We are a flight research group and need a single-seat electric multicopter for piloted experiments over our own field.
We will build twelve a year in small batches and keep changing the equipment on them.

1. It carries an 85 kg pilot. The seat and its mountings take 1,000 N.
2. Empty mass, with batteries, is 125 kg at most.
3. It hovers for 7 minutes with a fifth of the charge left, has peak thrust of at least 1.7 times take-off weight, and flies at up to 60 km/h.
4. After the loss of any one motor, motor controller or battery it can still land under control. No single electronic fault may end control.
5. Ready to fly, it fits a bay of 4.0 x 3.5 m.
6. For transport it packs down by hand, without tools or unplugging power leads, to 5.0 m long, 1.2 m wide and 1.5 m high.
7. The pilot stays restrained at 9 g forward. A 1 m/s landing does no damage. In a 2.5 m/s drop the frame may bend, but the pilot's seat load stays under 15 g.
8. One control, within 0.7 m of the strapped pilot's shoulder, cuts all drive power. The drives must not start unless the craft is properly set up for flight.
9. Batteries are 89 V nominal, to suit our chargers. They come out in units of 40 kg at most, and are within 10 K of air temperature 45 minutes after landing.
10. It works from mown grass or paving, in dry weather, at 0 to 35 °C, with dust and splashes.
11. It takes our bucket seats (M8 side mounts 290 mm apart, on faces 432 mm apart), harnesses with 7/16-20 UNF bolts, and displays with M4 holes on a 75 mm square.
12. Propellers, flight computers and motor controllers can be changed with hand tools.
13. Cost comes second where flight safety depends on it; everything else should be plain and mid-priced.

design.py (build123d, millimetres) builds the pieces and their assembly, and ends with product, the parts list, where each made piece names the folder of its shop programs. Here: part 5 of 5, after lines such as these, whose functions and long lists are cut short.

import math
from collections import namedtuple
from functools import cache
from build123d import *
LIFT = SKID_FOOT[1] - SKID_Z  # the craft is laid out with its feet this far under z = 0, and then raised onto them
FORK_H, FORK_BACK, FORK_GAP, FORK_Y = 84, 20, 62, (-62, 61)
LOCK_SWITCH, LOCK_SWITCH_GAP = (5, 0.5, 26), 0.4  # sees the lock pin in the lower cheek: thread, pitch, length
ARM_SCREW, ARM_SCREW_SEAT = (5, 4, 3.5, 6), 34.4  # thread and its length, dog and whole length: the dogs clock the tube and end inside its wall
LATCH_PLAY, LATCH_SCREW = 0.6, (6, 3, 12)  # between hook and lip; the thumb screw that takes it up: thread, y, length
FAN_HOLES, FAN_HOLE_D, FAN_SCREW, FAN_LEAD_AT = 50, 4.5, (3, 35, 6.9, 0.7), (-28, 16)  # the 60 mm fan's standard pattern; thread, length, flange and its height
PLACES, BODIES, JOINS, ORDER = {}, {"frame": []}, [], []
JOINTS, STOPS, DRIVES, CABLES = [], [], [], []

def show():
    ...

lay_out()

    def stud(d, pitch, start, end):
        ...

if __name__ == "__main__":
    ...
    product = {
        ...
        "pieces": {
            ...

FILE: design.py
            "Cable liner": {"bought": "nylon edge bush for a 45 mm bore", "material": "PA6", "finish": "black plastic", "grams": 4},
            "Lead tie": {"bought": "cable tie 7.6 x 300", "material": "PA6", "finish": "black plastic", "grams": 4},
            "Rail tie": {"bought": "cable tie 7.6 x 200", "material": "PA6", "finish": "black plastic", "grams": 3},
            "Post tie": {"bought": "cable tie 7.6 x 150", "material": "PA6", "finish": "black plastic", "grams": 2},
            "Beam tie": {"bought": "cable tie 7.6 x 250", "material": "PA6", "finish": "black plastic", "grams": 3},
            "Loom tie": {"bought": "cable tie 7.6 x 180", "material": "PA6", "finish": "black plastic", "grams": 2},
            "Arm band": {"bought": "cable tie 4.8 x 250", "material": "PA6", "finish": "black plastic", "grams": 2},
            "Blade strap": {"bought": "hook-and-loop cable tie 20 x 1000", "material": "fabric", "finish": "red fabric", "grams": 15, "flexible": True},
            "Lock pin": {"bought": "ball-lock pin 10 x 85 of 17-4 PH steel", "material": "stainless steel", "finish": "blackened steel", "grams": 75},
            "Fold switch": {"bought": "inductive proximity switch M8 x 1, 12 V, 2 mm on all metals, with its lock nut", "material": "stainless steel", "finish": "steel", "grams": 12, "threads": [stud(8, 1, 0, -(FORK_H - FORK_GAP) / 2)]},
            "Lock switch": {"bought": "inductive proximity switch M5 x 0.5, 12 V, 0.8 mm on steel only, flush", "material": "stainless steel", "finish": "steel", "grams": 5, "threads": [stud(*LOCK_SWITCH[:2], 0, LOCK_SWITCH[2])]},
            "Panel screw": {"bought": "ISO7380 M5x8", "finish": "blackened steel"},
            "Screw M3x8": {"bought": "ISO7380 M3x8"},
            "Lens screw": {"bought": "ISO7380 M3x16"},
            "Fan screw": {"bought": "flanged button head socket screw M3 x 35", "material": "stainless steel", "finish": "stainless steel", "grams": 2.2, "threads": [stud(FAN_SCREW[0], 0.5, 0, -FAN_SCREW[1])]},
            "Screw M4x6": {"bought": "ISO7380 M4x6"},
            "Screw M4x8": {"bought": "ISO7380 M4x8"},
            "Screw M4x10": {"bought": "ISO7380 M4x10"},
            "Screw M6x8": {"bought": "ISO7380 M6x8"},
            "Screw M6x12": {"bought": "ISO7380 M6x12"},
            "Screw M6x16": {"bought": "ISO7380 M6x16", "finish": "blackened steel"},
            "Seat screw": {"bought": "ISO7380 M8x20"},
            "Propeller screw": {"bought": "ISO7380 M8x50"},
            "Bell screw": {"bought": "ISO10642 M4x12"},
            "Fork screw": {"bought": "ISO4762 M8x25", "finish": "blackened steel"},
            "Arm screw": {"bought": "button head screw M5 x 6 with dog point", "material": "stainless steel", "finish": "stainless steel", "grams": 2, "threads": [stud(ARM_SCREW[0], 0.8, 0, -ARM_SCREW[1])]},
            "Hood screw": {"bought": "TAPPING 2.9x9.5"},
            "Lock nut M12": {"bought": "ISO7040 M12"},
            "Lock nut M5": {"bought": "ISO7040 M5"},
            "Shaft nut": {"bought": "ISO10511 M16x1.5"},
            "Washer M12": {"bought": "ISO7089 M12"},
            "Box spacer": {"bought": "spacer 6.2 x 10 x 5", "material": "stainless steel", "finish": "stainless steel", "grams": 2},
            "Wave washer": {"bought": "curved spring washer 10.2 x 15.5 x 0.3, free height 1.2", "material": "spring steel", "finish": "blackened steel", "grams": 0.3, "flexible": True},
            "Latch pin": {"bought": "ISO2338 10x80"},
            "Fork dowel": {"bought": "ISO2338 6x16"},
            "Latch screw": {"bought": "knurled thumb screw M6 x 12 with dog point and nylon locking patch", "material": "steel", "finish": "blackened steel", "grams": 28, "threads": [stud(LATCH_SCREW[0], 1, 0, LATCH_SCREW[2])]},
            "Clinch nut M4": {"bought": "CLINCH M4"},
            "Clinch nut M5": {"bought": "CLINCH M5"},
            "Clinch nut M6": {"bought": "CLINCH M6"},
            "Standoff": {"bought": "STANDOFF M3x8"},
        },
        "bodies": BODIES,
        "joins": JOINS,  # every screw in a tapped hole or a clinch nut goes in with thread locker
        "joints": sorted(JOINTS, key=lambda joint: joint["on"] != "frame"),
        "stops": STOPS,
        "drives": DRIVES,
        "tools": [{"on": "Seat-1", "at": [0, 0, 480 + LIFT], "payload_kg": 85}],
        "carries": [{"on": ["Seat-1"], "newtons": 1000}],
        "balances": True,
        # Rails: four isolated packs of 89 V. Each gives 170 A in hover; at the drives' peak, losses counted, 517 A, and 605 A when it has run down to 80 V: 303 A a motor.
        # The controllers allow that peak for 30 s, for which the module bears 700 A, the contactor 700 A, a controller 360 A and a plug's pole 350 A.
        # 70 mm2 joins each module to its contactor; behind that, each of its two motors has a 315 A fuse and 25 mm2 leads.
        # Each pack has two converters. The coil converter gives 12 V to that pack's contactor and to nothing else. The other gives 14.4 V and 7 A; any one carries the craft's 3.5 A and its own pack's fan.
        # Each pack's fan takes 12 V and 2.8 A from a fused output of its management board, which sets its speed by the cells' thermistors and reports its tacho.
        # The interlock board joins those four through fuses and diodes, and feeds three fused lanes of 12 V: computer 1 with hub channels A, computer 2 with channels B,
        # computer 3 with the board's own controller. Each lane has its own backup battery, which the converters keep charged. Lamps, display, radio and beacon
        # hang on five fuses of their own. The hubs make 5 V for stick, lever and height sensor.
        # Motors: each has a 300 A controller on the deck at its end; its three 16 mm2 phases and its Hall lead run unbroken through arm, fork and beam to that controller's plug.
        # A pack feeds the upper motor at its corner and the lower one diagonally opposite: without it, six rotors still balance in pitch, roll and yaw. No brakes.
        # Each hub takes four controllers, two pack looms, two lamps and two pairs of fold and lock switches; the rear one also the height sensor, the front one
        # stick, climb lever, display, radio and the lead from key and run switch. Computers, controllers, management boards and sticks are on both CAN buses; each bus has its own trunks.
        # The radio takes both GNSS receivers and both aerials.
        # The key has a contact for each pack, which switches on both its converters, and a fifth that connects the backup batteries and feeds the run switch.
        # With the key off the coils have no supply, so all four contactors are open, computers and sticks are dead, and the run switch does nothing.
        # Each coil's current runs from its coil converter through its own lead and contact of the stop button, and the contactor holds itself by its auxiliary contact.
        # The run switch and the interlock board only close it, through a diode, once the pack is precharged, all arms are locked and no pack is too worn or too warm. The stop button opens all four.
        "cables": CABLES,
        "order": ORDER,
        "show": show(),
        "spec": {"grams": 125000, "volts": 89},
    }
